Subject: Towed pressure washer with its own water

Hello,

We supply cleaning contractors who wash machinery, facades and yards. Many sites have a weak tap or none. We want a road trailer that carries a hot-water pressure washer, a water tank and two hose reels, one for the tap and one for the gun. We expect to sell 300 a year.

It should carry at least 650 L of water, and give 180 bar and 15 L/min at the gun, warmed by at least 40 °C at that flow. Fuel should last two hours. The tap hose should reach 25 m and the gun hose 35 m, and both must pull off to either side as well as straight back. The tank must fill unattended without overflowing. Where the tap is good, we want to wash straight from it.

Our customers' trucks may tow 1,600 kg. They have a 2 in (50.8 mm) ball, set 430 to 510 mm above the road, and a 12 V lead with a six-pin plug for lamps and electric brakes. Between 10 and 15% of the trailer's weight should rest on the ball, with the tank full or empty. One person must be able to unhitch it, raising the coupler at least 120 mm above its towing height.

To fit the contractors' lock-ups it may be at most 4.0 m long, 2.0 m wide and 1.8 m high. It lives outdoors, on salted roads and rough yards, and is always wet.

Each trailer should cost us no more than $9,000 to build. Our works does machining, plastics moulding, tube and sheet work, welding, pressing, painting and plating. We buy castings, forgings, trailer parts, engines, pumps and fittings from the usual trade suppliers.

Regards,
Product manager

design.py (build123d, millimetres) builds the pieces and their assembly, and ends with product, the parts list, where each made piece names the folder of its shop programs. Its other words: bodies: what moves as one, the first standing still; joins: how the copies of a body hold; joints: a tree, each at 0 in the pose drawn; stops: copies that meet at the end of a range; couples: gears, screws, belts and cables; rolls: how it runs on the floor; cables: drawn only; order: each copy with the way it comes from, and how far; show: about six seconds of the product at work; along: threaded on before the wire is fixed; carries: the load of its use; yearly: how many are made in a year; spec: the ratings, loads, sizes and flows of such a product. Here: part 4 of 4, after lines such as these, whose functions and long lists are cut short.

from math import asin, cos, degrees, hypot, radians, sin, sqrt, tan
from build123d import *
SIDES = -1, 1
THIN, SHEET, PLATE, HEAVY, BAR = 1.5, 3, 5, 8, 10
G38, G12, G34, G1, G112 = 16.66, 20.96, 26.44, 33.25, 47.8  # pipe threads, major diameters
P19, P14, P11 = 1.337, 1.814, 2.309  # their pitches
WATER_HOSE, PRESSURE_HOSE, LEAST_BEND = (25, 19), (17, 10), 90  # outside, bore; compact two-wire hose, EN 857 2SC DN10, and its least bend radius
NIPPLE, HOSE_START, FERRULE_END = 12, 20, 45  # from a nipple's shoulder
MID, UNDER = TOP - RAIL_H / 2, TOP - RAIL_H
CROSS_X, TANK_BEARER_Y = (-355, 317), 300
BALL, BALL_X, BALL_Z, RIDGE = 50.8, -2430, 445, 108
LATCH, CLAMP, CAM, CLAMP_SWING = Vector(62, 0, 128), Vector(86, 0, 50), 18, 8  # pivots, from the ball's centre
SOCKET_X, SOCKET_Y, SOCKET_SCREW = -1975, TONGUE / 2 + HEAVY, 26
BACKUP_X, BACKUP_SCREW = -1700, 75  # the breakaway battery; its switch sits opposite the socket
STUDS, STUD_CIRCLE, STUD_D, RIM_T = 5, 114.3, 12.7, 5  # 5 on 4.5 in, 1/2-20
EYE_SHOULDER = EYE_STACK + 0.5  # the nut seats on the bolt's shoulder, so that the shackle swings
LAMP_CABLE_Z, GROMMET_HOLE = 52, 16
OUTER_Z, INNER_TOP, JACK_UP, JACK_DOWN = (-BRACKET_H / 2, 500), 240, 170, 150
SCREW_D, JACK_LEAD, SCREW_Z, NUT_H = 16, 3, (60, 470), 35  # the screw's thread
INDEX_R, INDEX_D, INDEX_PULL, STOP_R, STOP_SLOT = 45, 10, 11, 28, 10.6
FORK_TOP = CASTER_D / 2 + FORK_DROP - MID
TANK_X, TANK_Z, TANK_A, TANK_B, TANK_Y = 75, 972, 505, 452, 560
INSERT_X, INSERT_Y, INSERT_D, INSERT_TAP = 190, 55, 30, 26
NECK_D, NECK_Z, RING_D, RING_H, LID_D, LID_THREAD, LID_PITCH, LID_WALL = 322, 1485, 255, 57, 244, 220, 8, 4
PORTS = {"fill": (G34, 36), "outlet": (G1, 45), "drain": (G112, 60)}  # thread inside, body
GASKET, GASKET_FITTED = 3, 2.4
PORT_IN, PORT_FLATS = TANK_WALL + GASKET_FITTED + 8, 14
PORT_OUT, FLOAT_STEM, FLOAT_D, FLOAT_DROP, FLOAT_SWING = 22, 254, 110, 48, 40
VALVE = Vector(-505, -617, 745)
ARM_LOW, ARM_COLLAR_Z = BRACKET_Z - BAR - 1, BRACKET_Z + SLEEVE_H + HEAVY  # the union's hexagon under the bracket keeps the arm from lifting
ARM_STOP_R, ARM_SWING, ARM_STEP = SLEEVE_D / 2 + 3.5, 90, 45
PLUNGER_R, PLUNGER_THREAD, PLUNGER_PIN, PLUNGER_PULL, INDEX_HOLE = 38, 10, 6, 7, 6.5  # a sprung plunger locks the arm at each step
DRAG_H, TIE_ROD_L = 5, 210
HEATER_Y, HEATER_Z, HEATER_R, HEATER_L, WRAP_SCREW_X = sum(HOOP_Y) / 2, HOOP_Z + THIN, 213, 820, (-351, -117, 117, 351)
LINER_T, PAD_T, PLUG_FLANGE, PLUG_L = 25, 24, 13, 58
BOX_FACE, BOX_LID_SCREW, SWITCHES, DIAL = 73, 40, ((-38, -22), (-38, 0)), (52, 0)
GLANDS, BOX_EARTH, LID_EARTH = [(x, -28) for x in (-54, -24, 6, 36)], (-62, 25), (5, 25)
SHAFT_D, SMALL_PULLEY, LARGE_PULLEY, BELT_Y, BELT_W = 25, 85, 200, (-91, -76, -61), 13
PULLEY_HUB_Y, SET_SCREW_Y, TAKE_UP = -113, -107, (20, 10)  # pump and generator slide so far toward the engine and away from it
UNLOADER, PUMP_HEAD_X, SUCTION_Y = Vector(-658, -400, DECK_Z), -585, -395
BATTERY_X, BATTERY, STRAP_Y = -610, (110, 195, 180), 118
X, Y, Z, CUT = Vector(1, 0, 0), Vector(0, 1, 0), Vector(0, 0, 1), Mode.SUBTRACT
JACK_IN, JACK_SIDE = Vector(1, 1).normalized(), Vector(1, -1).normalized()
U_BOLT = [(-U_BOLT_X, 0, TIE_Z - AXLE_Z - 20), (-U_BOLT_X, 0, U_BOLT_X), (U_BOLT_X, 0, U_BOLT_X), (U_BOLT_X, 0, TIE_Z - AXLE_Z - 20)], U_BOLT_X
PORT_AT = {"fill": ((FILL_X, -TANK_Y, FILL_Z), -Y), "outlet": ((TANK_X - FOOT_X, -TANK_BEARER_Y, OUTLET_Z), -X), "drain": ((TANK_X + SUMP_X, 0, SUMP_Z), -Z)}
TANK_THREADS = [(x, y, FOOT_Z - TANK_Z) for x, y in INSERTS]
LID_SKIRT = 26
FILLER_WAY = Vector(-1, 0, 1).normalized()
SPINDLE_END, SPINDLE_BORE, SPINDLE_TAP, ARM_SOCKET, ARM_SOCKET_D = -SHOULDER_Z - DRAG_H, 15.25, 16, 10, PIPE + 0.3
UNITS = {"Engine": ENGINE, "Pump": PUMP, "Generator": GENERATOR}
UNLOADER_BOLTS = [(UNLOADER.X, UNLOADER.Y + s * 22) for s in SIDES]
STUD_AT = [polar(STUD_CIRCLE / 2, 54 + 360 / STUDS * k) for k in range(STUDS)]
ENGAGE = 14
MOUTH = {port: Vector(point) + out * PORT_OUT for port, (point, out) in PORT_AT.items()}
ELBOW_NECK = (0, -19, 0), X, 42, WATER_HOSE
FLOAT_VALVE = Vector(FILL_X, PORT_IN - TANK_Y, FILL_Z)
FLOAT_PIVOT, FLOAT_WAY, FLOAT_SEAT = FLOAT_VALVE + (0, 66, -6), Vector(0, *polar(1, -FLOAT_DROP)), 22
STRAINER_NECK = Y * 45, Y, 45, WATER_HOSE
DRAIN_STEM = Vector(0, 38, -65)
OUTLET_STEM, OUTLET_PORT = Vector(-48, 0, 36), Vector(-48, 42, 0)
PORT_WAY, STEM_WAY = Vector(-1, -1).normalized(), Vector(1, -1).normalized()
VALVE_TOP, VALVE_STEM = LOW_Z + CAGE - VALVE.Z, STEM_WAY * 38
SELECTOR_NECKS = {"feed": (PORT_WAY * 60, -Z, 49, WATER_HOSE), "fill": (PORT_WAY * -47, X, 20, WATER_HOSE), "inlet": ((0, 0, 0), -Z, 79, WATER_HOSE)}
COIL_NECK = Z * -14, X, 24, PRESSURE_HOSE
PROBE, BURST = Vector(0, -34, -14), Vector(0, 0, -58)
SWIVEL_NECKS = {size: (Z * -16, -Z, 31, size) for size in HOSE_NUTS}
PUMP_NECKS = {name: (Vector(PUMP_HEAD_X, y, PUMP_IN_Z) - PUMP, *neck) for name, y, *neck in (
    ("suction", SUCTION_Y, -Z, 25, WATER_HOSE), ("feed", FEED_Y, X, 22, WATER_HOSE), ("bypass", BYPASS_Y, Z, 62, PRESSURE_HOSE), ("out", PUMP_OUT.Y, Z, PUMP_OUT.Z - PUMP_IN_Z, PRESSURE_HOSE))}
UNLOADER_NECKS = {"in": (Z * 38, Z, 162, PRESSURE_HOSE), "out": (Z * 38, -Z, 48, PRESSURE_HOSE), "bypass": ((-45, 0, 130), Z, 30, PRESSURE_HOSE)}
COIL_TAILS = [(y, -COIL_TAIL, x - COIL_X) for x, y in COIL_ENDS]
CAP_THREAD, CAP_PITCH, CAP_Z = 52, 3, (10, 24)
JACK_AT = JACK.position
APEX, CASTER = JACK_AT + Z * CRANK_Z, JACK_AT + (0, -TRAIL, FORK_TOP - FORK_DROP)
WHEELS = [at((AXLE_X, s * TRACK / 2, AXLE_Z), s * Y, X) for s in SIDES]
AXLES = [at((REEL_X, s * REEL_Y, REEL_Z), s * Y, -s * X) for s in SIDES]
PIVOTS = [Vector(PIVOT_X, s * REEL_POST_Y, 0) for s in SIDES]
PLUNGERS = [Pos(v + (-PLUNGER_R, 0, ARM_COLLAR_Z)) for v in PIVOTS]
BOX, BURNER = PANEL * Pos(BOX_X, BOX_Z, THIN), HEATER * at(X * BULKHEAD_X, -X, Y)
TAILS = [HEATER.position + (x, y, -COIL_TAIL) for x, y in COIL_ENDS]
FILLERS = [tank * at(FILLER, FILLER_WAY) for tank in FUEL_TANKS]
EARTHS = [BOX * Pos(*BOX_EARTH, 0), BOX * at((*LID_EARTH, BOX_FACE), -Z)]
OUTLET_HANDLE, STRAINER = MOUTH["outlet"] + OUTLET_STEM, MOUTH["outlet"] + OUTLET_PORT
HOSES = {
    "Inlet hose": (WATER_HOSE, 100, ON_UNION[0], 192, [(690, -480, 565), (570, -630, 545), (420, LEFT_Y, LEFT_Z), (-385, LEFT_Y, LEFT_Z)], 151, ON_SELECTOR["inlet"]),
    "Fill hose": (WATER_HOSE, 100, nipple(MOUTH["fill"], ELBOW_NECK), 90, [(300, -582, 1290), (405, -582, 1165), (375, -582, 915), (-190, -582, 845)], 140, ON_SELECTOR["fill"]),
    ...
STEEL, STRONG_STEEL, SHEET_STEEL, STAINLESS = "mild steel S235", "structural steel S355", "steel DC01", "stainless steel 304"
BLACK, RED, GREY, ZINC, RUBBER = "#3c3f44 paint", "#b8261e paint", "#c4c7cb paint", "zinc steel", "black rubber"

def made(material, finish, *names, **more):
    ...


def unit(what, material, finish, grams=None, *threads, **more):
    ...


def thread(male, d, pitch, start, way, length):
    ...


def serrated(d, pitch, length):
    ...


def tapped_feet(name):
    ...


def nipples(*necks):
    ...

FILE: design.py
def each(name, count, first=1):
    return [f"{name}-{k}" for k in range(first, first + count)]


def put(way, travel, *names):
    return {"put": [n if n[-1].isdigit() or n[0] == "@" else n + "-1" for n in names], "from": list(way), "travel": travel}


def steer(name, *moves):
    return {"put": [name], "path": [list(Vector(m)) for m in moves]}


def through_neck(names, place, first):
    return {"put": names, "path": [list(first), list(Vector(TANK_X, 0, TANK_Z + 100) - place - first), [0, 0, 900]]}


def group(name, *steps):
    return {"group": name, "steps": list(steps)}


def joined(how, *pairs):
    return [[a if a[-1].isdigit() else a + "-1", b if b[-1].isdigit() else b + "-1", how] for a, b in pairs]

def hinge(name, on, point, axis, **more):
    return {"name": name, "type": "hinge", "on": on, "moves": name, "at": list(point), "axis": list(axis), **more}


def slide(name, on, point, axis, **more):
    return {**hinge(name, on, point, axis, **more), "type": "slide"}


def cable(d, finish, *points):
    ways = [(Vector(b) - Vector(a)).normalized() for a, b in zip((points[0], *points), (*points[1:], points[-1]))]
    return {"d": d, "finish": finish, "through": [["frame", list(Vector(v)), list(way)] for v, way in zip(points, ways)]}


def unscrews(name, point, axis, pitch, turns):
    return {**hinge(name, "frame", point, axis), "type": "screw", "pitch": pitch, "range": [0, 360 * turns], "comes_out": True}


def in_box(x, z, deep):
    return (BOX * Pos(x, z, deep)).position


def both(*names):
    return [f"{name}-{k}" for name in names for k in (1, 2)]


O, LR = (0, 0, 0), {1: -1, 2: 1}
AXLE = "3500 lb trailer axle, 64 in track, with 10 in electric drum brakes 12 V, hub drums on tapered rollers, 5 on 4.5 in"
WHEEL = "trailer wheel 14 x 6, 5 on 4.5 in, with tyre 185R14C, 850 kg"
COUPLER = "weld-on ball coupler for a 2 in ball, 3500 lb"
JACK_UNIT = "side-wind swivel trailer jack 1000 lb, self-locking screw, 320 mm travel, with sprung lock pin and 140 mm caster"
V_TWIN = "V-twin petrol engine 12 kW 3600 rpm with muffler, 12 V starter, fused key switch and keyed shaft"
TRIPLEX = "three-plunger pump 207 bar 18 L/min 1530 rpm with inlet manifold, thermal relief valve and keyed shaft"
DYNAMO = "belt-driven generator 120 V 2000 W with tensioning foot, 16 A breaker, 30 mA residual-current trip and keyed shaft"
SWIVEL, FLOAT_UNIT = "in-line rotary union, 275 bar, stem G3/8, with a nipple G3/4 or G3/8 for its hose", "float valve G3/4, brass"
UNION, CAP_UNIT = "in-line rotary union, 275 bar, stem G1/2, with a nipple G3/4 or G3/8 for its hose", "vented fuel cap with its spin-weld neck"
DRAIN, OUTLET, SELECTOR = "ball valve G1 1/2 with lever", "angle ball valve G1 with lever", "three-way ball valve 1 in with lever and G3/4 nipples"
PLUNGER = "spring-loaded index plunger M10 with pull knob, pin 6 mm, stainless"
LID_UNIT = "vented tank lid 8 in with gasket and spin-weld ring"
HOSE_KINDS = {  # by size and bend radius
    (WATER_HOSE, 100): "water hose 3/4 in, 20 bar", (WATER_HOSE, 50): "wire-helix water hose 3/4 in, 10 bar, least bend radius 50",
    (PRESSURE_HOSE, 100): "two-wire hot-water hose EN 857 2SC DN10, 330 bar, 150 C, least bend radius 90",
    (PRESSURE_HOSE, 50): "extra-flexible hose SAE 100R17 3/8 in, 225 bar, least bend radius 50",
}
STANDARD = {  # the sealant of the pipe threads is not drawn
    "ISO4017 M8x20": ["Deck bolt"], "ISO4017 M8x50": ["Bracket bolt"], "ISO4017 M8x100": ["Grip bolt"], "ISO4017 M10x20": ["Fender bolt"], "ISO4017 M10x25": ["Skid bolt"], "ISO4017 M10x30": ["Tank bolt"],
    "ISO4017 M10x35": ["Chain bolt"], "ISO4017 M16x45": ["Pivot bolt"], "ISO10511 M4": ["Earth nut"], "ISO7040 M5": ["Screw nut"], "ISO7040 M6": ["Tie nut"], "ISO7040 M8": ["Bracket nut", "Grip nut", "Deck nut"],
    "ISO7040 M10": ["Chain nut", "Fender nut", "Skid nut"], "ISO7040 M12": ["U-bolt nut", "Spring nut"], "ISO7040 M16": ["Pivot nut"],
    "ISO7089 M16": ["Pivot washer"], "ISO4762 M6x6": ["Stop screw"], "ISO4026 M6x12": ["Set screw"],
    f"ROD M6x{TIE_ROD_L}": ["Tie rod"], "STUD M4x10": ["Earth stud"], "GLAND M16": ["Cable gland"],
    "TAPPING 4.8x13": [f"{where} screw" for where in ("Lamp", "Wrap", "Panel", "Shield")], "TAPPING 4.8x9.5": ["Sign screw", "Box screw"],
}
PIECES = {
    **made(STEEL, BLACK, "Side rail", "Rear member", "Crossmember", "Front member", "Tongue", "Nose brace", "Tank bearer", "Outrigger", "Rear diagonal", "Front bearer", "Rear bearer",
           "Skid pad", "Wand post", "Tank shoe", "Socket pad", "Front hanger", "Rear hanger", "Fender spacer", "Low upright", "High upright", "Reel post",
           "Low rail", "Top rail", "Cage tie", "Sign strip", "Lashing loop", "Data plate", "Licence bracket", "Valve tab", "Jack plate", "Reel bracket", "Arm sleeve", "Index plate", "Fender bracket"),
    **made(STRONG_STEEL, BLACK, "Chain bar"),
    **made(STRONG_STEEL, ZINC, "Tie plate"),
    **made(SHEET_STEEL, BLACK, "Fender", "Fender lip", "Lamp box", "Lamp cover", "Belt guard", "Guard plate"),
    **made(SHEET_STEEL, BLACK, "Control box", "Control lid"),  # their corners are sealed with mastic, and drawn open
    **made(STEEL, ZINC, "Shackle link", "Hub plate"),
    **made(SHEET_STEEL, ZINC, "Fuel clip", "Battery strap", "Heat shield"),
    **made(STEEL, RED, "Runner", "Skid leg", "Base rail", "Deck bearer", "End rail", "Hoop", "Corner rail", "Hoop tie", "Tray", "Deck", "Outer disc", "Inlet disc", "Pressure disc", "Disc rim", "Drum", "Pressure drum"),
    **made(SHEET_STEEL, GREY, "Sign plate", "Panel"),
    **made(STAINLESS, "stainless steel", "Reel arm", "Arm collar", "Stay gusset", "Guide stay", "Hose guide", "Spindle", "Lower wrap", "Upper wrap", "Heater cap", "Burner wall", "Burner ring",
           "Coil rail", "Coil keeper", "Float stem"),
    **made("acetal (POM)", "black plastic", "Reel grip"),
    **made("HDPE", "#eceae2 plastic", "Fuel tank"),
    **{name: {"bought": size} for size, names in STANDARD.items() for name in names},
    "Unit bolt": serrated(8, 1.25, 20), "Valve bolt": serrated(8, 1.25, 16), "Unloader bolt": serrated(6, 1, 16), "Burner bolt": serrated(6, 1, 12),
    **{name: unit(f"pan head screw ISO 7045 M5x{length} with thread lock patch", "steel", ZINC, None, thread(True, 5, 0.8, O, -Z, length))
       for name, length in (("Socket screw", 10), ("Breakaway screw", 10), ("Clip screw", 10), ("Deck screw", 12))},
    "Spring bolt": unit("shouldered shackle bolt 14 x 62.5 with knurled neck, M12, 8.8", "steel", ZINC, None, thread(True, 12, 1.75, Z * -EYE_SHOULDER, -Z, 18)),
    **{name: unit("flattened expanded steel 70 x 38 x 3 x 3, supplied cut to shape and edged", "steel", BLACK) for name in ("Nose mesh", "Rear mesh")},
    "U-bolt": unit("axle U-bolt M12 for 60 mm tube, 8.8", "steel", ZINC, None, *[thread(True, 12, 1.75, U_BOLT[0][k], Z, 35) for k in (0, -1)]),
    "Hanger bush": unit("shackle bush 14 x 18 x 45", "sintered bronze", "bronze"),
    "Tank washer": unit("large washer DIN 440, 11 x 34 x 3", "steel", ZINC),
    "Tank": unit("one-piece rotomoulded 200 gal leg tank with sump and eight brass inserts M10, cut for its fittings", "HDPE", "#eceae2 plastic", None,
                 *[thread(False, 10, 1.5, insert, Z, INSERT_TAP) for insert in TANK_THREADS]),
    "Neck ring": unit(LID_UNIT, "HDPE", "black plastic", None, thread(False, LID_THREAD, LID_PITCH, O, Z, RING_H)),
    "Lid": unit(LID_UNIT, "PP", "black plastic", None, thread(True, LID_THREAD, LID_PITCH, Z * -LID_SKIRT, Z, LID_SKIRT)),
    "Axle": unit(AXLE, "steel", BLACK, 22000),
    "Hub": unit(AXLE, "cast iron", "#55585c paint", 9000, *[thread(True, STUD_D, 1.27, xy, Z, 28) for xy in STUD_AT]),
    "Rim": unit(WHEEL, "steel", "white paint", 7000),
    "Tyre": unit(WHEEL, "rubber", RUBBER, 9000),
    "Lug nut": unit("wheel nut 1/2-20 with 60 degree seat", "steel", ZINC, None, thread(False, STUD_D, 1.27, Z * -4, Z, 20)),
    "Leaf spring": unit("double-eye trailer spring with bushed eyes, 3 leaves, 25-1/4 in, 1750 lb", "spring steel", BLACK),
    "Coupler": unit(COUPLER, "steel", BLACK, 2500),
    "Coupler latch": unit(COUPLER, "steel", ZINC),  # its safety pin is left out
    "Ball clamp": unit(COUPLER, "steel", ZINC),
    "Safety chain": unit("trailer safety chain 7 mm with hook, 3500 lb", "steel", ZINC),
    "Chain washer": unit("heavy washer DIN 7349, 10.5 x 25 x 4", "steel", ZINC),
    "Drag washer": unit("multi-turn wave spring washer with shim ends, 26 x 40, free 9 mm, 350 N at 5 mm", "spring steel", "blackened steel"),
    "Cable grommet": unit("cable grommet 16 mm", "rubber EPDM", RUBBER),
    "Gland nut": unit("gland lock nut M16x1.5", "PA6", "black plastic", None, thread(False, 16, 1.5, O, Z, 5)),
    "Earth terminal": unit("ring terminals M4 on a toothed washer", "brass", "tin"),
    "Post grommet": unit("tube grommet 54 mm", "rubber EPDM", RUBBER),
    "Post plug": unit("tube plug 54 mm with a drain hole", "rubber EPDM", RUBBER),
    "Lamp socket": unit("6-pin trailer socket 12 V", "zinc", "zinc", 150),
    "Breakaway switch": unit("trailer breakaway switch 12 V 20 A with pull pin and steel lanyard", "PA6", "black plastic", 100),
    "Breakaway battery": unit("breakaway battery 12 V 5 Ah with fuse, charger for a 12 V supply and test lamp, in its box", "PP", "black plastic", 2100),
    "Tail lamp": unit("4 in round stop, tail and turn lamp 12 V 3 W, in its rubber grommet", "rubber EPDM", "#c81414 plastic", 180),
    "Licence lamp": unit("licence lamp 12 V 1 W, in its rubber grommet", "rubber EPDM", "black plastic", 30),
    **{name: unit(JACK_UNIT, "steel", ZINC, grams) for name, grams in (("Jack tube", 4200), ("Lock pin", 350), ("Jack crank", 550), ("Caster fork", 1000))},
    "Jack screw": unit(JACK_UNIT, "steel", "blackened steel", None, thread(True, SCREW_D, JACK_LEAD, Z * SCREW_Z[0], Z, SCREW_Z[1] - SCREW_Z[0])),
    "Jack leg": unit(JACK_UNIT, "steel", ZINC, None, thread(False, SCREW_D, JACK_LEAD, Z * (INNER_TOP - FORK_TOP), -Z, NUT_H)),
    "Caster wheel": unit(JACK_UNIT, "PA6", "black plastic", 550),
    **{f"{port.title()} bulkhead": unit(f"tank bulkhead {size}", "PP", "black plastic", None, thread(True, PORTS[port][1], 2, O, Z, PORT_FLATS),
                                       thread(False, PORTS[port][0], pitch, Z * PORT_OUT, -Z, PORT_OUT + PORT_IN))
       for port, size, pitch in (("fill", "G3/4", P14), ("outlet", "G1", P11), ("drain", "G1 1/2", P11))},
    **{f"{port.title()} gasket": unit(f"flat gasket {body} x {body + 22} x {GASKET}", "rubber EPDM", RUBBER) for port, (_, body) in PORTS.items()},
    **{f"{port.title()} nut": unit(f"bulkhead nut M{body}x2", "PP", "black plastic", None, thread(False, body, 2, O, Z, 12)) for port, (_, body) in PORTS.items()},
    "Fill elbow": unit("elbow G3/4, male at both ends", "brass", "brass", None, thread(True, G34, P14, O, Y, ENGAGE), *nipples(ELBOW_NECK)),
    "Float valve": unit(FLOAT_UNIT, "brass", "brass", None, thread(True, G34, P14, O, -Y, ENGAGE)),
    "Float lever": unit(FLOAT_UNIT, "brass", "brass", None, thread(False, 6, 1, FLOAT_WAY * (FLOAT_SEAT - 2), FLOAT_WAY, 14)),
    "Float": unit("float ball 110 mm, M6", "HDPE", "black plastic", 70, thread(False, 6, 1, Z * -12, Z, 12.5)),
    "Outlet valve": unit(OUTLET, "PP", "black plastic", None, thread(True, G1, P11, O, X, ENGAGE), thread(False, G1, P11, OUTLET_PORT, -Y, ENGAGE + 4)),
    "Outlet handle": unit(OUTLET, "stainless steel", "#c81414 plastic"),
    "Strainer": unit("T-strainer G1, 50 mesh, with non-return valve and G3/4 nipple", "PP", "black plastic", None, thread(True, G1, P11, O, -Y, ENGAGE), *nipples(STRAINER_NECK)),
    "Drain valve": unit(DRAIN, "PP", "black plastic", None, thread(True, G112, P11, O, Z, ENGAGE)),
    "Drain handle": unit(DRAIN, "stainless steel", "#c81414 plastic"),
    "Selector valve": unit(SELECTOR, "brass", "brass", 1400, thread(False, 8, 1.25, Z * VALVE_TOP, -Z, 16), *nipples(*SELECTOR_NECKS.values())),
    "Selector handle": unit(SELECTOR, "stainless steel", "black plastic"),
    "Index plunger": unit(PLUNGER, "stainless steel", "stainless steel", None, thread(True, PLUNGER_THREAD, 1.5, Z * 0.5, Z, HEAVY - 0.5)),
    "Index knob": unit(PLUNGER, "stainless steel", "black plastic", 20),
    "Spindle plug": unit("screw plug G3/8", "stainless steel", "stainless steel", None, thread(True, G38, P19, O, -Z, 10)),
    "Swivel stem": unit(SWIVEL, "stainless steel", "stainless steel", None, thread(True, G38, P19, O, Z, 12)),
    "Inlet swivel": unit(SWIVEL, "brass", "brass", None, *nipples(SWIVEL_NECKS[WATER_HOSE])),
    "Pressure swivel": unit(SWIVEL, "brass", "brass", None, *nipples(SWIVEL_NECKS[PRESSURE_HOSE])),
    "Reel bush": unit("flanged plain bush 25 x 28 x 12, bearing grade for 200 C", "PPS-GF40", "black plastic"),
    "Garden hose": unit("garden hose 3/4 in, 30 m", "rubber EPDM", "#2f5d3a plastic", 9000),  # both hoses are drawn wound, without the coupling and the gun at their free ends
    "Gun hose": unit(HOSE_KINDS[PRESSURE_HOSE, 100] + ", 40 m", "rubber NBR", "#34383d plastic", 15000),
    "Union stem": unit(UNION, "stainless steel", "stainless steel", None, thread(True, G12, P14, O, Z, 12)),
    "Inlet union": unit(UNION, "brass", "brass", None, *nipples(SWIVEL_NECKS[WATER_HOSE])),
    "Pressure union": unit(UNION, "stainless steel", "stainless steel", None, *nipples(SWIVEL_NECKS[PRESSURE_HOSE])),
    **{name: unit(HOSE_KINDS[run[:2]], "rubber NBR", RUBBER) for name, run in HOSES.items()},
    "Water end": unit("crimp hose end 3/4 in with swivel nut G3/4 and its washer", "brass", "brass", None, thread(False, G34, P14, Z * 2, Z, NIPPLE - 2)),
    "Pressure end": unit("crimp hose end DN10 with swivel nut G3/8 and 60 degree cone, 330 bar", "steel", ZINC, None, thread(False, G38, P19, Z * 2, Z, NIPPLE - 2)),
    **{name: unit(f"rubber-lined P-clip DIN 3016, {size[0]} mm", "stainless steel", "stainless steel") for name, size in (("Water clip", WATER_HOSE), ("Pressure clip", PRESSURE_HOSE))},
    "Tray grommet": unit("split grommet 34 mm", "rubber EPDM", RUBBER),
    "Heating coil": unit("washer heating coil, two layers, 41 m of pipe 21.3 x 3, 275 bar, G1/2 ends", "steel", "blackened steel", 56000, *[thread(True, G12, P14, tail, Y, ENGAGE) for tail in COIL_TAILS]),
    "Outlet block": unit("coil outlet block G1/2 x G3/8, 275 bar, with probe well and 345 bar bursting disc", "stainless steel", "stainless steel", None, thread(False, G12, P14, O, Z, ENGAGE), *nipples(COIL_NECK)),
    "Coil elbow": unit("elbow G1/2 x G3/8, 275 bar", "stainless steel", "stainless steel", None, thread(False, G12, P14, O, Z, ENGAGE), *nipples(COIL_NECK)),
    "Engine": unit(V_TWIN, "aluminium", "#4a4e54 paint", 40000, *tapped_feet("Engine")),
    "Pump": unit(TRIPLEX, "brass", "#a8925a paint", 11000, *tapped_feet("Pump"), *nipples(*PUMP_NECKS.values())),
    "Generator": unit(DYNAMO, "steel", "#70757c paint", 16000, *tapped_feet("Generator")),
    **{f"{name} shaft": unit(what, "steel", "steel") for name, what in zip(UNITS, (V_TWIN, TRIPLEX, DYNAMO))},
    **{f"{name} pulley": unit(f"V-pulley {size}, bore 25 with keyway", "cast iron", "blackened steel", None, thread(False, 6, 1, (-SHAFT_D / 2, SET_SCREW_Y, 0), -X, 12.5))
       for name, size in zip(UNITS, ("3 SPA 85", "2 SPA 200", "1 SPA 85"))},
    "Pump belt": unit("cogged V-belt XPA 1107", "rubber CR", RUBBER),
    "Generator belt": unit("cogged V-belt XPA 882", "rubber CR", RUBBER),

    "Unloader": unit("unloader valve 207 bar with flow switch and relief valve, on its block", "brass", "brass", None, *[thread(False, 6, 1, (0, y - UNLOADER.Y, 0), Z, 16) for _, y in UNLOADER_BOLTS],
                     *nipples(*UNLOADER_NECKS.values())),
    "Burner": unit("oil burner for 70 kW of heat, 120 V 300 W, with igniter, fuel valve and thermal cut-out", "aluminium", "#4a4e54 paint", 7000),
    **{name: unit(f"ceramic fibre half shell {LINER_T} mm, 1260 C, formed with its openings", "ceramic", "#e8e4da paint", 2700) for name in ("Liner", "Flue liner")},
    **{name: unit("ceramic fibre disc, 1260 C, formed to size", "ceramic", "#e8e4da paint", grams) for name, grams in (("Baffle pad", 1000), ("Cap pad", 990), ("Burner pad", 930), ("Throat pad", 850))},
    "Battery": unit("starter battery 12 V 30 Ah", "PP", "black plastic", 9000),
    "Filler neck": unit(CAP_UNIT, "HDPE", "black plastic", None, thread(True, CAP_THREAD, CAP_PITCH, Z * 8, Z, CAP_Z[1] - 8)),
    "Fuel cap": unit(CAP_UNIT, "HDPE", "#c81414 plastic", None, thread(False, CAP_THREAD, CAP_PITCH, Z * CAP_Z[0], Z, CAP_Z[1] - CAP_Z[0])),
    "Fuel pickup": unit("fuel pickup tube in its grommet", "rubber NBR", RUBBER),
    "Nozzle grommet": unit("nozzle grommet 16 mm", "rubber EPDM", RUBBER),
    "Nozzle": unit("quick-connect spray nozzle 1/4 in", "stainless steel", "stainless steel"),
    "Box seal": unit("closed-cell foam gasket 8 x 3, self-adhesive", "foam", RUBBER),
    "Switch": unit("sealed snap-in rocker switch IP65, 125 V 16 A, for a 19.2 x 12.9 cut-out", "PA6", "black plastic", 6),
    "Thermostat": unit("sealed panel dial thermostat IP65, 120 V, 30 to 120 C, with capillary and bulb", "PA6", "black plastic", 60, thread(True, 22, 1.5, O, -Z, 30)),
    "Thermostat nut": unit("panel nut M22x1.5", "PA6", "black plastic", None, thread(False, 22, 1.5, O, Z, 4)),
}

REEL_HOSES, INNER_DISCS = {1: "Garden hose-1", 2: "Gun hose-1"}, {1: "Inlet disc-1", 2: "Pressure disc-1"}
UNIONS, REELS = {1: "Inlet union-1", 2: "Pressure union-1"}, {1: "inlet", 2: "pressure"}
REEL_DRUMS, SWIVELS, REEL_ENDS = {1: "Drum-1", 2: "Pressure drum-1"}, {1: "Inlet swivel-1", 2: "Pressure swivel-1"}, {1: "Water end-9", 2: "Pressure end-9"}
CRIMPED = {name: each(end, 2, 2 * k + 1) for end, size in (("Water end", WATER_HOSE), ("Pressure end", PRESSURE_HOSE)) for k, name in enumerate(n for n, run in HOSES.items() if run[0] == size)}
WELDS = [
    *[pair for k in LR for pair in [
        *[(f"Side rail-{k}", other) for other in ["Rear member", "Rear bearer", "Rear mesh", *both("Crossmember"), *each("Fender spacer", 2, 2 * k - 1), *each("Low upright", 2, 2 * k - 1),
                                                 *[f"{name}-{k}" for name in ("Front member", "Front bearer", "Nose brace", "Rear diagonal", "Skid pad", "Wand post", "Front hanger", "Rear hanger", "Lamp box")]]],
        *[("Tongue", f"{name}-{k}") for name in ("Front member", "Front bearer", "Nose brace", "Nose mesh")],
        *[(f"Tank bearer-{k}", other) for other in both("Crossmember") + each("Tank shoe", 2, 2 * k - 1)],
        *[(f"Crossmember-{k}", f"Tank shoe-{n}") for n in (k, k + 2)],
        (f"Outrigger-{k}", "Crossmember-2"), (f"Outrigger-{k}", f"Tank shoe-{2 * k}"),
        *[(f"Low rail-{k}", other) for other in ["Cage tie", "Licence bracket", f"Reel post-{k}", *each("Low upright", 2, 2 * k - 1), *each("High upright", 2, 2 * k - 1), *each("Lashing loop", 2, 2 * k - 1)]],
        *[(f"Top rail-{k}", other) for other in [f"Sign strip-{k}", *each("High upright", 2, 2 * k - 1)]],
        *[(f"Fender-{k}", other) for other in [f"Fender lip-{k}", *each("Fender bracket", 2, 2 * k - 1)]],
        *[(f"{a}-{k}", f"{b}-{k}") for a, b in (("Front member", "Skid pad"), ("Front member", "Nose mesh"), ("Nose brace", "Nose mesh"), ("Rear diagonal", "Reel post"), ("Reel bracket", "Arm sleeve"), ("Arm sleeve", "Index plate"),
                                                ("Reel arm", "Arm collar"), ("Reel arm", "Spindle"), ("Reel arm", "Stay gusset"), ("Stay gusset", "Guide stay"), ("Guide stay", "Hose guide"))],
        (f"Rear diagonal-{k}", "Rear member"), (f"Outer disc-{k}", f"Disc rim-{2 * k}"), (f"Outer disc-{k}", REEL_DRUMS[k]), (INNER_DISCS[k], f"Disc rim-{2 * k - 1}"),
        (f"Coil rail-{k}", "Lower wrap"), (f"Deck bearer-{k}", "Deck"), (f"Filler neck-{k}", f"Fuel tank-{k}"),
        *[(f"End rail-{k}", other) for other in ["Tray", f"Corner rail-{k}", *each("Base rail", 3), *both("Deck bearer", "Hoop", "Runner")]],
        *[(f"Hoop tie-{k}", other) for other in both("Hoop")], (f"Corner rail-{k}", "Hoop"),
        *[(leg, other) for leg in each("Skid leg", 2, 2 * k - 1) for other in (f"Runner-{k}", f"Base rail-{2 * k - 1}")]]],
    ("Tongue", "Rear bearer"), ("Tongue", "Coupler"), ("Tongue", "Chain bar"), ("Tongue", "Socket pad"), ("Rear mesh", "Rear member"), ("Rear mesh", "Crossmember-2"), ("Nose brace", "Jack plate"),
    both("Low rail"), both("Top rail"), ("Low rail", "Data plate"), ("Low rail", "Valve tab"),
    ("Tank", "Neck ring"), ("Lower wrap", "Heater cap"), ("Lower wrap", "Burner wall"), ("Burner wall", "Burner ring"), ("Upper wrap", "Coil keeper"),
]

JOINS = [
    *joined("weld", *WELDS),  # MIG; TIG on stainless; spin welds in HDPE
    *joined("press", *[(f"{a}-{k}", f"{b}-{k}") for k in LR for a, b in (("Post grommet", "Wand post"), ("Post plug", "Wand post"), ("Tail lamp", "Lamp box"), ("Fuel pickup", "Fuel tank"), ("Hanger bush", "Rear hanger"))],
            *zip(each("Reel bush", 4), each("Hub plate", 4)), *zip(each("Nozzle", 4), each("Nozzle grommet", 4)), *[(g, "Panel") for g in each("Nozzle grommet", 4)],
            *zip(each("Spring bolt", 6), ("Front hanger", "Shackle link", "Shackle link", "Front hanger-2", "Shackle link-4", "Shackle link-4")),
            *zip(both("Earth stud"), ("Control box", "Control lid")), ("Licence lamp", "Licence bracket"), ("Tray grommet", "Tray"), *zip(each("Cable grommet", 4), ("Lamp box", "Lamp box", "Lamp box-2", "Lamp box-2"))),
    *joined("crimp", *[(name, end) for name, ends in CRIMPED.items() for end in ends], *[(REEL_HOSES[k], REEL_ENDS[k]) for k in LR]),
    *joined("clamp", *[(clip, "Inlet hose") for clip in each("Water clip", 3)], *[(clip, "Pressure hose") for clip in each("Pressure clip", 4)]),
    *joined("snap", *[(switch, "Control lid") for switch in both("Switch")]),
    *joined("glue", ("Liner", "Lower wrap"), ("Flue liner", "Upper wrap"), ("Cap pad", "Heater cap"), ("Baffle pad", "Cap pad"), ("Burner pad", "Burner wall"), ("Throat pad", "Burner pad")),  # refractory cement
    *joined("glue", ("Box seal", "Control lid")),
]


def reel_steps(k, s):
    out, n = Y * s, lambda name: f"{name}-{k}"
    return [
        group(n("outer flange"), put(Z, 50, n("Outer disc")), put(Y, 50, f"Disc rim-{2 * k}"), put(-out, 50, REEL_DRUMS[k])),
        group(n("inner flange"), put(Z, 50, INNER_DISCS[k]), put(Y, 50, f"Disc rim-{2 * k - 1}"), put(out, 120, n("Grip bolt")), put(-out, 120, n("Reel grip")), put(-out, 40, n("Grip nut"))),
        group(n("drum"), put(out, 50, "@" + n("outer flange")), put(-out, 50, "@" + n("inner flange")),
              put(out, 50, f"Hub plate-{2 * k}"), put(-out, 50, f"Hub plate-{2 * k - 1}"), put(out, 50, f"Reel bush-{2 * k}"), put(-out, 50, f"Reel bush-{2 * k - 1}"),
              put(out, 230, *each("Tie rod", 3, 3 * k - 2)), put(-out, 40, *each("Tie nut", 3, 6 * k - 5)), put(out, 40, *each("Tie nut", 3, 6 * k - 2))),
        group(n("reel"), put(Z, 50, n("Reel arm")), put(-Z, 120, n("Arm collar")), put(Z, 60, n("Spindle")), put(-Z, 250, n("Stay gusset")), put(-Z, 250, n("Guide stay")), put(Z, 100, n("Hose guide")),
              put(out, 40, n("Spindle plug")), put(-out, 300, "@" + n("drum")), put(-out, 40, n("Drag washer")), put(-out, 60, n("Swivel stem"), SWIVELS[k]),
              put(-out, 40, REEL_ENDS[k]), {"put": [REEL_HOSES[k]], "in_place": "wound"}),
        group(n("reel seat"), put(Z, 50, n("Reel bracket")), put(Z, 50, n("Arm sleeve")), put(Z, 50, n("Index plate"))),
        put(X, 200, "@" + n("reel seat")), put(X, 100, *each("Bracket bolt", 2, 2 * k - 1)), put(-X, 40, *each("Bracket nut", 2, 2 * k - 1)),
        put(Z, 30, f"Stop screw-{k + 1}"), put(Z, 200, "@" + n("reel")), put(Z, 30, n("Index plunger"), n("Index knob")), put(-Z, 60, n("Union stem"), UNIONS[k]),
    ]


def side_steps(k, s):
    out, n = Y * s, lambda name, count=1: each(name, count, count * (k - 1) + 1)
    return [
        put(-Z, 150, f"Shackle link-{2 * k - 1}", f"Shackle link-{2 * k}"), put(out, 100, *n("Spring bolt", 3)), put(-out, 40, *n("Spring nut", 3)),
        put(out, 250, *n("Rim"), *n("Tyre")), put(out, 120, *n("Lug nut", 5)),
        group(f"fender-{k}", put(Z, 50, *n("Fender")), put(out, 50, *n("Fender lip")), put(Z, 100, *n("Fender bracket", 2))),
        put(-X, 100, f"Fender nut-{2 * k - 1}"), put(X, 100, f"Fender nut-{2 * k}"), put(out, 300, f"@fender-{k}"), put(out, 260, *n("Fender bolt", 2)),
        *[steer(g, out * 40, Z * (-s * e * LAMP_CABLE_Z), X * -60) for g, e in zip(n("Cable grommet", 2), SIDES)],
        put(X, 80, *n("Tail lamp")), put(-X, 40, *n("Lamp cover")), put(-X, 40, *n("Lamp screw", 4)),
        put(out, 40, *n("Sign plate")), put(out, 40, *n("Sign screw", 4)),
    ]


ORDER = [
    put(Z, 100, "Side rail"), put(Y, 100, *both("Crossmember"), "Rear bearer", "Rear member", "Front member", "Front bearer"), put(Z, 100, "Tongue"),
    put(Y, 100, "Front member-2", "Front bearer-2"), put(Y, 100, "Side rail-2"), put(-Z, 100, "Rear mesh"),
    put(Z, 100, *both("Nose brace", "Tank bearer", "Rear diagonal", "Skid pad", "Wand post")), put(Z, 100, *both("Outrigger")),
    put(Z, 150, *both("Lamp box"), *each("Tank shoe", 4)),
    put(-Z, 100, *both("Nose mesh", "Front hanger", "Rear hanger")), put(Z, 100, *each("Fender spacer", 4)),
    put(Z, 150, "Coupler", "Coupler latch", "Ball clamp"), put(Z, 50, "Chain bar"), put(Y, 30, "Socket pad"), put(-JACK_IN, 100, "Jack plate"),
    put(Z, 50, *each("Low upright", 4), *both("Reel post")), put(Z, 50, "Low rail"), put(Z, 50, "Low rail-2"), put(Z, 50, "Cage tie", *each("High upright", 4), *each("Lashing loop", 4)),
    put(X, 100, "Data plate", "Licence bracket"), put(-JACK_IN, 100, "Valve tab"), put(Z, 50, *both("Sign strip")), put(Z, 50, "Top rail"), put(Z, 50, "Top rail-2"),
    put(Z, 60, *each("Water clip", 3), *each("Pressure clip", 4)), put(Z, 60, *each("Clip screw", 7)),
    group("running gear", put(Z, 100, "Axle", *both("Hub")), put(-Z, 150, *both("Leaf spring")), put(Z, 150, *each("U-bolt", 4)), put(-Z, 50, *both("Tie plate")), put(-Z, 40, *each("U-bolt nut", 8))),
    put(Y, 60, *both("Hanger bush")), put(-Z, 300, "@running gear"), *[step for k, s in LR.items() for step in side_steps(k, s)],
    put(Z, 50, *both("Post grommet")), put(-Z, 50, *both("Post plug")), put(X, 50, "Licence lamp"), put(Y, 150, "Lamp socket"), put(Y, 40, *both("Socket screw")),
    put(-Y, 150, "Breakaway switch"), put(-Y, 40, *both("Breakaway screw")), put(Z, 150, "Breakaway battery"), put(Z, 40, *each("Breakaway screw", 2, 3)),
    put(Z, 300, *both("Safety chain")), put(Z, 30, *both("Chain washer")), put(Z, 50, *both("Chain bolt")), put(-Z, 22, *both("Chain nut")),
    put(-JACK_IN, 50, "Stop screw"), put(-JACK_IN, 200, "Jack tube", "Lock pin", "Jack crank", "Jack screw", "Jack leg", "Caster fork", "Caster wheel"),
    steer("Pivot washer-1", JACK_IN * -8, Z * 25, JACK_SIDE * 100), steer("Pivot nut-1", Z * 25, JACK_SIDE * 100), put(JACK_IN, 100, "Pivot bolt"),
    group("tank", put(Z, 50, "Tank"), put(Z, 50, "Neck ring"),
          *[step for port, (point, out) in PORT_AT.items() for step in (
              group(port, put(Z, 50, f"{port.title()} bulkhead"), put(out, 50, f"{port.title()} gasket")), through_neck([f"@{port}"], Vector(point), out * -70), put(out, 50, f"{port.title()} nut"))],
          through_neck(["Float valve-1", "Float lever-1"], FLOAT_VALVE + Y * 40, Y * 40), through_neck(["Float stem-1"], FLOAT_PIVOT + FLOAT_WAY * 150, FLOAT_WAY * 30),
          through_neck(["Float-1"], FLOAT_PIVOT + FLOAT_WAY * 325, FLOAT_WAY * 30), put(Z, 60, "Lid"),
          put(-Y, 60, "Fill elbow"), put(-X, 60, "Outlet valve", "Outlet handle"), put(Y, 60, "Strainer")),
    put(Z, 900, "@tank"), put(-Z, 100, *each("Tank washer", 8)), put(-Z, 100, *each("Tank bolt", 8)), put(-Z, 60, "Drain valve", "Drain handle"),
    put(-JACK_IN, 150, "Selector valve", "Selector handle"), put(Z, 40, "Valve bolt"),
    *[step for k, s in LR.items() for step in reel_steps(k, s)],
    group("control lid", put(Z, 50, "Control lid"), put(-Y, 50, "Thermostat", "Earth stud-2"), put(Y, 60, "Thermostat nut", "Earth terminal-2"), put(Y, 60, "Earth nut-2"), put(Y, 60, "Box seal")),
    group("control box", put(Z, 50, "Control box"), put(Y, 30, "Earth stud", *each("Cable gland", 4)), put(-Y, 60, "Earth terminal", *each("Gland nut", 4)), put(-Y, 60, "Earth nut")),
    group("heater cap", put(Z, 50, "Heater cap"), put(X, 60, "Cap pad")),
    group("burner wall", put(Z, 50, "Burner wall"), put(X, 30, "Burner ring"), put(-X, 60, "Burner pad")),
    group("coil", put(Z, 50, "Heating coil"), put(-X, 80, "Baffle pad"), put(X, 80, "Throat pad")),
    group("heater", put(Z, 50, "Lower wrap"), put(Z, 250, *both("Coil rail"), "@heater cap", "@burner wall"), put(Z, 250, "Liner"), put(Z, 500, "@coil"), put(X, 350, "Burner"), put(X, 220, *each("Burner bolt", 3)),
          put(-Z, 50, "Outlet block", "Coil elbow")),
    group("heater lid", put(Z, 50, "Upper wrap"), put(-Z, 250, "Coil keeper"), put(-Z, 250, "Flue liner")),
    group("washer", put(Z, 50, "End rail"), put(X, 50, *each("Base rail", 3), *both("Deck bearer")), put(X, 50, "End rail-2"), put(-Z, 50, *each("Skid leg", 4)), put(-Z, 50, *both("Runner")),
          put(Z, 50, "Tray"), put(Z, 50, *both("Hoop")), put(-Y, 50, *both("Corner rail")), put(Z, 400, *both("Hoop tie")),
          put(-Y, 600, "Deck"), put(Z, 60, *each("Deck bolt", 4)), put(-Z, 45, *each("Deck nut", 4)), put(Z, 30, "Tray grommet"),
          steer("Guard plate-1", X * -12, Z * 700), put(Z, 40, *each("Deck screw", 2, 9)),
          {"put": ["Pump-1", "Pump shaft-1"], "path": [[-16, 0, 0], [0, 0, 10], [0, -75, 0], [-44, 0, 0], [0, 0, 700]]},
          *[{"put": [f"{name}-1", f"{name} shaft-1"], "path": [[0, -75, 0], [0, 0, 700]]} for name in ("Generator", "Engine")],
          put(Z, 500, "Unloader"), put(-Z, 40, *each("Unit bolt", 12), *both("Unloader bolt")),
          *[steer(f"{name} pulley-1", Y * 66, Z * 60, Y * 600) for name in UNITS], *[steer(screw, X * -14, Z * 130, Y * 650) for screw in each("Set screw", 3)],
          {"put": [*both("Pump belt"), "Generator belt-1"], "in_place": "wound"},  # laid over the pulleys with pump and generator slid inward
          group("fuel tank-1", put(Z, 50, "Fuel tank"), put(FILLER_WAY, 50, "Filler neck", "Fuel cap"), put(Z, 260, "Fuel pickup")),
          group("fuel tank-2", put(Z, 50, "Fuel tank-2"), put(FILLER_WAY + X * sqrt(2), 50, "Filler neck-2", "Fuel cap-2"), put(Z, 260, "Fuel pickup-2")),
          *[steer(f"@fuel tank-{k}", Z * 30, X * 20, Y * 520) for k in LR], put(Z, 700, "Battery", *each("Fuel clip", 3, 2)), put(-X, 60, "Fuel clip"), put(Z, 700, "Battery strap"),
          steer("Deck screw-3", Z * 30, X * -100), put(Z, 700, *each("Deck screw", 5, 4)), put(-Z, 45, *each("Screw nut", 6)),
          put(Z, 400, "Panel"), *[steer(s, Y * -13.2, Z * 100) for s in each("Panel screw", 5)], put(-Y, 40, *each("Nozzle grommet", 4)), put(-Y, 40, *each("Nozzle", 4)),
          put(-Y, 80, "@control box"), put(-Y, 80, *both("Box screw")), put(-Y, 80, "@control lid"), put(-Z, 30, "Box screw-3"), put(Z, 30, "Box screw-4"), put(-Y, 50, *both("Switch")),
          put(Z, 400, "Heat shield"), put(Z, 250, *each("Shield screw", 4)),
          put(Z, 400, "@heater"), put(Z, 300, "@heater lid"), put(Z, 250, *each("Wrap screw", 8)), put(-X, 1000, "Belt guard"), put(Z, 40, *both("Deck screw"))),
    put(Z, 1100, "@washer"), put(Z, 70, *each("Skid bolt", 4)), put(-Z, 100, *each("Skid nut", 4)),
    # a hose comes with its ends crimped on, and is joined by their swivel nuts; here the ends stand before it
    *[step for name, run in HOSES.items() for step in (put(run[2][1], 30, CRIMPED[name][0]), put(run[-1][1], 80 if name == "Feed hose" else 30, CRIMPED[name][1]), {"put": [f"{name}-1"], "in_place": "threaded"})],
]

WATER_NEWTONS, JACK_NEWTONS, PUMP_BAR = 7430, 4450, 207
HOT_WAY = TAILS[1] + Z * 30, TAILS[0] - Z * 10, (AXLES[1] * Pos(0, 0, SPINDLE_END + 20)).position  # the coil's inlet, its outlet block, the reel's spindle
FUELS, EARTH_WIRE = {1: "petrol", 2: "diesel"}, "#6fae2a plastic"
HARNESS = [(SOCKET_X + 20, SOCKET_Y + 19, MID), (SOCKET_X + 40, SOCKET_Y + 19, 435), (SOCKET_X + 60, 55, 405), (-1800, 30, 405), (-1550, 0, 405)]
LAMP_RUN = [(-1000, 405), (-600, 405), (CROSS_X[0], 405), (-180, 455), (140, 455), (CROSS_X[1], 405), (600, 405)]  # x and z; rises between the crossmembers, clear of the axle's travel
BOX_CABLES = [  # three cores with earth from the generator; to the flow switch; to the burner; the thermostat's sleeved capillary, to the outlet block
    (9, (-760, 30, 1095), (-1100, 20, 985), (-1250, -20, 977), (-1290, -130, 977), (-1300, -215, 910)),
    (7, (-630, 30, 1065), (-640, 10, 977), (-660, -130, 977), (-745, -290, 965), (-750, -385, 885), UNLOADER + (-57, 0, 131)),
    (9, (-575, 90, 1180), (-585, 200, 1255), (-630, HEATER_Y, 1295)),
    (5, (-575, 70, 1115), (-640, 200, 1065), (-1250, 280, 1065), TAILS[0] + PROBE + (20, -45, 0), TAILS[0] + PROBE),
]
SUPPLY_END, FLOW_END, BURNER_END, _ = (in_box(*gland, 12) for gland in GLANDS)
FAN_TAB, HEAT_TAB, DIAL_TAB = *(in_box(*xz, BOX_FACE - 16) for xz in SWITCHES), in_box(*DIAL, BOX_FACE - 29)
BOX_STUD, LID_STUD = ((stud * Pos(4, 0, THIN + 1)).position for stud in EARTHS)
BOX_WIRES = [  # one switch runs the burner's fan; the other feeds its fuel valve through thermostat and flow switch
    *[("#6b3d1e plastic", a, b) for a, b in ((SUPPLY_END, FAN_TAB), (FAN_TAB, BURNER_END), (FAN_TAB, HEAT_TAB), (HEAT_TAB, DIAL_TAB), (DIAL_TAB, FLOW_END), (FLOW_END, BURNER_END))],
    ("#2a55b0 plastic", SUPPLY_END, BURNER_END), *[(EARTH_WIRE, BOX_STUD, end) for end in (SUPPLY_END, BURNER_END, LID_STUD)],
]
product = {
    "name": "Pressure washer trailer",
    "yearly": 300,
    "pieces": PIECES,
    "bodies": {
        "frame": ["Side rail-1"],
        **{f"{side} wheel": [f"Hub-{k}", f"Rim-{k}", f"Tyre-{k}", *each("Lug nut", 5, 5 * k - 4)] for side, k in (("left", 1), ("right", 2))},
        "latch": ["Coupler latch-1"],
        "clamp": ["Ball clamp-1"],
        "jack": ["Jack tube-1"],
        "lock": ["Lock pin-1"],
        "crank": ["Jack crank-1"],
        "screw": ["Jack screw-1"],
        "leg": ["Jack leg-1"],
        "caster": ["Caster fork-1"],
        "caster wheel": ["Caster wheel-1"],
        "lid": ["Lid-1"],
        "float": ["Float lever-1", "Float stem-1", "Float-1"],
        "drain": ["Drain handle-1"],
        "outlet": ["Outlet handle-1"],
        "selector": ["Selector handle-1"],
        **{f"{side} reel": [REEL_HOSES[k], REEL_ENDS[k], REEL_DRUMS[k], INNER_DISCS[k], SWIVELS[k], *[f"{name}-{k}" for name in ("Outer disc", "Reel grip", "Grip bolt", "Grip nut")],
                            *[c for name, n in (("Disc rim", 2), ("Hub plate", 2), ("Reel bush", 2), ("Tie rod", 3), ("Tie nut", 6)) for c in each(name, n, n * (k - 1) + 1)]]
           for k, side in REELS.items()},
        **{f"{side} arm": [f"{name}-{k}" for name in ("Reel arm", "Arm collar", "Index plunger", "Stay gusset", "Guide stay", "Hose guide", "Spindle", "Spindle plug", "Drag washer", "Swivel stem", "Union stem")] for k, side in REELS.items()},
        **{f"{side} index": [f"Index knob-{k}"] for k, side in REELS.items()},
        **{f"{fuel} cap": [f"Fuel cap-{k}"] for k, fuel in FUELS.items()},
        **{name.lower(): [f"{name} shaft-1", f"{name} pulley-1", f"Set screw-{k}"] for k, name in enumerate(UNITS, 1)},
    },
    "joins": JOINS,

    "joints": [
        *[hinge(f"{side} wheel", "frame", wheel.position, Y) for side, wheel in zip(("left", "right"), WHEELS)],
        hinge("latch", "frame", Vector(BALL_X, 0, BALL_Z) + LATCH, Y, range=[0, 100], holds_by=["Coupler latch-1", "Coupler-1"]),
        hinge("clamp", "frame", Vector(BALL_X, 0, BALL_Z) + CLAMP, -Y, range=[0, CLAMP_SWING], after={"latch": 100}, holds_by=["Ball clamp-1", "Coupler latch-1"]),
        hinge("jack", "frame", JACK_AT, JACK_IN, range=[0, 90], after={"lock": INDEX_PULL, "crank": 360 * JACK_UP / JACK_LEAD}, holds_by=["Lock pin-1", "Jack plate-1"]),
        slide("lock", "jack", JACK_AT, -JACK_IN, range=[0, INDEX_PULL]),
        hinge("crank", "jack", APEX, Y, range=[-360 * JACK_DOWN / JACK_LEAD, 360 * JACK_UP / JACK_LEAD]),
        hinge("screw", "jack", APEX, Z),
        slide("leg", "jack", JACK_AT, Z, range=[-JACK_DOWN, JACK_UP]),
        hinge("caster", "leg", JACK_AT, Z),
        hinge("caster wheel", "caster", CASTER, X),
        unscrews("lid", (TANK_X, 0, NECK_Z), Z, LID_PITCH, 4),
        *[unscrews(f"{fuel} cap", FILLERS[k - 1].position, Plane(FILLERS[k - 1]).z_dir, CAP_PITCH, 5) for k, fuel in FUELS.items()],
        hinge("float", "frame", FLOAT_PIVOT, X, range=[0, FLOAT_SWING], holds_by="load"),
        hinge("drain", "frame", MOUTH["drain"] + DRAIN_STEM, -Y, range=[0, 90], holds_by=["Drain handle-1", "Drain valve-1"]),
        hinge("outlet", "frame", OUTLET_HANDLE, -Z, range=[0, 90], holds_by=["Outlet handle-1", "Outlet valve-1"]),
        hinge("selector", "frame", VALVE, STEM_WAY, range=[0, 90], holds_by=["Selector handle-1", "Selector valve-1"]),
        *[joint for k, side in REELS.items() for joint in (
            hinge(f"{side} arm", "frame", PIVOTS[k - 1] + Z * ARM_COLLAR_Z, Z, range=[-ARM_SWING, ARM_SWING], after={f"{side} index": PLUNGER_PULL}, holds_by=[f"Index knob-{k}", f"Index plate-{k}"]),
            slide(f"{side} index", f"{side} arm", PLUNGERS[k - 1].position, Z, range=[0, PLUNGER_PULL]),
            hinge(f"{side} reel", f"{side} arm", AXLES[k - 1].position, Y, holds_by=[f"Drag washer-{k}", f"Reel bush-{2 * k - 1}"]))],
        *[hinge(name.lower(), "frame", v + Y * -100, Y) for name, v in UNITS.items()],
    ],
    "stops": [
        *[{"joint": "jack", "at": a, "between": ["Jack tube-1", "Stop screw-1"]} for a in (0, 90)],
        *[{"joint": f"{side} arm", "at": s * ARM_SWING, "between": [f"Arm collar-{k}", f"Stop screw-{k + 1}"]} for k, side in REELS.items() for s in SIDES],
    ],
    "couples": [
        {"follows": "screw", "drive": "crank", "ratio": -1, "between": ["Jack screw-1", "Jack crank-1"]},
        {"follows": "leg", "drive": "screw", "ratio": -JACK_LEAD / 360, "between": ["Jack leg-1", "Jack screw-1"]},
        *[{"follows": name.lower(), "drive": "engine", "between": [f"{name} pulley-1", "Engine pulley-1"], "belt": f"{name} belt-{k}"} for name, k in (("Pump", 1), ("Pump", 2), ("Generator", 1))],
    ],
    "rolls": {"along": list(-X), "wheels": [["left wheel", "Tyre-1"], ["right wheel", "Tyre-2"]]},
    "cables": [  # breakaway switch to its battery and to the brakes, and that battery's charging lead; lamps, brakes, battery, control box, fuel
        cable(6, RUBBER, (SOCKET_X + 14, -55, 472), (-1940, -52, 495), (-1915, -40, 512), (-1880, -15, 508), (BACKUP_X - 60, -10, 530)),
        cable(6, RUBBER, (SOCKET_X + 14, -55, 452), (-1935, -62, 435), (-1915, -50, 405), HARNESS[3]),
        cable(6, RUBBER, (BACKUP_X + 60, 0, 540), (-1575, 70, 530), (-1520, 215, 620), (-1512, 230, 850), (-1470, 230, 945), (-1380, 225, 964), (-790, 225, 962), (-715, 205, 942), (-665, 175, 925), (BATTERY_X - 35, HEATER_Y - 75, 909)),
        *[cable(8, RUBBER, *HARNESS, (-1300, s * 250, 405), *[(x, s * 520, z) for x, z in LAMP_RUN], (680, s * 560, 407), (692, s * 600, MID - LAMP_CABLE_Z), (692, s * 635, MID - LAMP_CABLE_Z), (685, s * 693, MID)) for s in SIDES],
        cable(6, RUBBER, *HARNESS, (-1300, -230, 405), *[(x, -500, z) for x, z in LAMP_RUN], (850, -500, 405), (925, -500, 425), (920, -490, 525), (820, -500, 655), (745, -480, 685), (745, -380, 760), (745, -60, 760), (764, 0, 755)),
        *[cable(7, RUBBER, *HARNESS, (-1300, s * 270, 405), *[(x, s * 540, 405) for x in (-1000, -600, -220)], (-110, s * 610, 400), (-65, s * 690, 405), (-65, s * 733, 405)) for s in SIDES],
        *[cable(8, colour, (BATTERY_X - 35, HEATER_Y + s * 75, 909), (-660, HEATER_Y + s * 65, 955), (-700, 120 + s * 20, 970), (-745 + s * 10, -20, 977), (-750 + s * 10, -125, 977), (-790, -135, 915 + s * 15), (-900, -151, 900 + s * 15)) for s, colour in zip(SIDES, ("#c81414 plastic", RUBBER))],
        *[cable(d, RUBBER, in_box(*gland, 12), in_box(*gland, -45), *run) for gland, (d, *run) in zip(GLANDS, BOX_CABLES)],
        *[cable(2.5, colour, a, (a + b) / 2 - Y * 4, b) for colour, a, b in BOX_WIRES],
        cable(10, RUBBER, (-1199, 95, 967), (-1205, 20, 977), (-1215, -130, 977), (-1225, -330, 940), (-1212, -358, 925)),
        cable(10, RUBBER, (-980, 395, 967), (-950, 475, 985), (-800, 480, 1060), (-600, 330, 1075), (-575, 290, 1215), (-630, 270, 1295)),
        cable(14, RUBBER, TAILS[0] + BURST, (-1365, 390, 1000), (-1250, 440, 990), (-1120, 515, 955), (-1030, 530, 765), (-1020, 530, 435)),
    ],
    "order": ORDER,
    "show": [
        {"move": {"engine": 2160, "inlet reel": 360, "pressure reel": 720, "selector": 90}, "seconds": 2, "steady": True},
        {"move": {"selector": 0, "latch": 100, "inlet index": PLUNGER_PULL}, "seconds": 0.4},
        {"move": {"clamp": CLAMP_SWING, "inlet arm": -ARM_SWING}, "seconds": 0.6},
        {"move": {"clamp": 0, "inlet arm": 0}, "seconds": 0.6},
        {"move": {"latch": 0, "inlet index": 0, "crank": 360 * JACK_UP / JACK_LEAD}, "seconds": 1},
        {"move": {"lock": INDEX_PULL}, "seconds": 0.3},
        {"move": {"jack": 90}, "seconds": 0.8},
        {"move": {"lock": 0}, "seconds": 0.3},
        {"move": {"roll": 600}, "seconds": 0.8},
    ],
    "carries": [{"on": ["Tank-1"], "newtons": WATER_NEWTONS}],

    "spec": {
        "work": [{"drive": "crank", "by": "hand", "out": "leg", "travel": JACK_UP + JACK_DOWN, "newtons": JACK_NEWTONS}],
        "loads": [{"in": copy, "bar": PUMP_BAR} for copy in ("Heating coil-1", "Reel arm-2", "Spindle-2")],
        "flows": [
            {"of": "water", "bar": 6, "in": list((AXLES[0] * Pos(0, 0, SPINDLE_END + 20)).position), "out": list(FLOAT_VALVE + (0, 26, -28)), "bore": 10},
            *[{"of": "water", "bar": PUMP_BAR, "in": list(a), "out": list(b), "bore": 6} for a, b in zip(HOT_WAY, HOT_WAY[1:])],
        ],
        "hot": {"Heating coil-1": 120},
        "volts": 120,  # the burner's circuit; the lamps and the starter have 12 V
    },
}
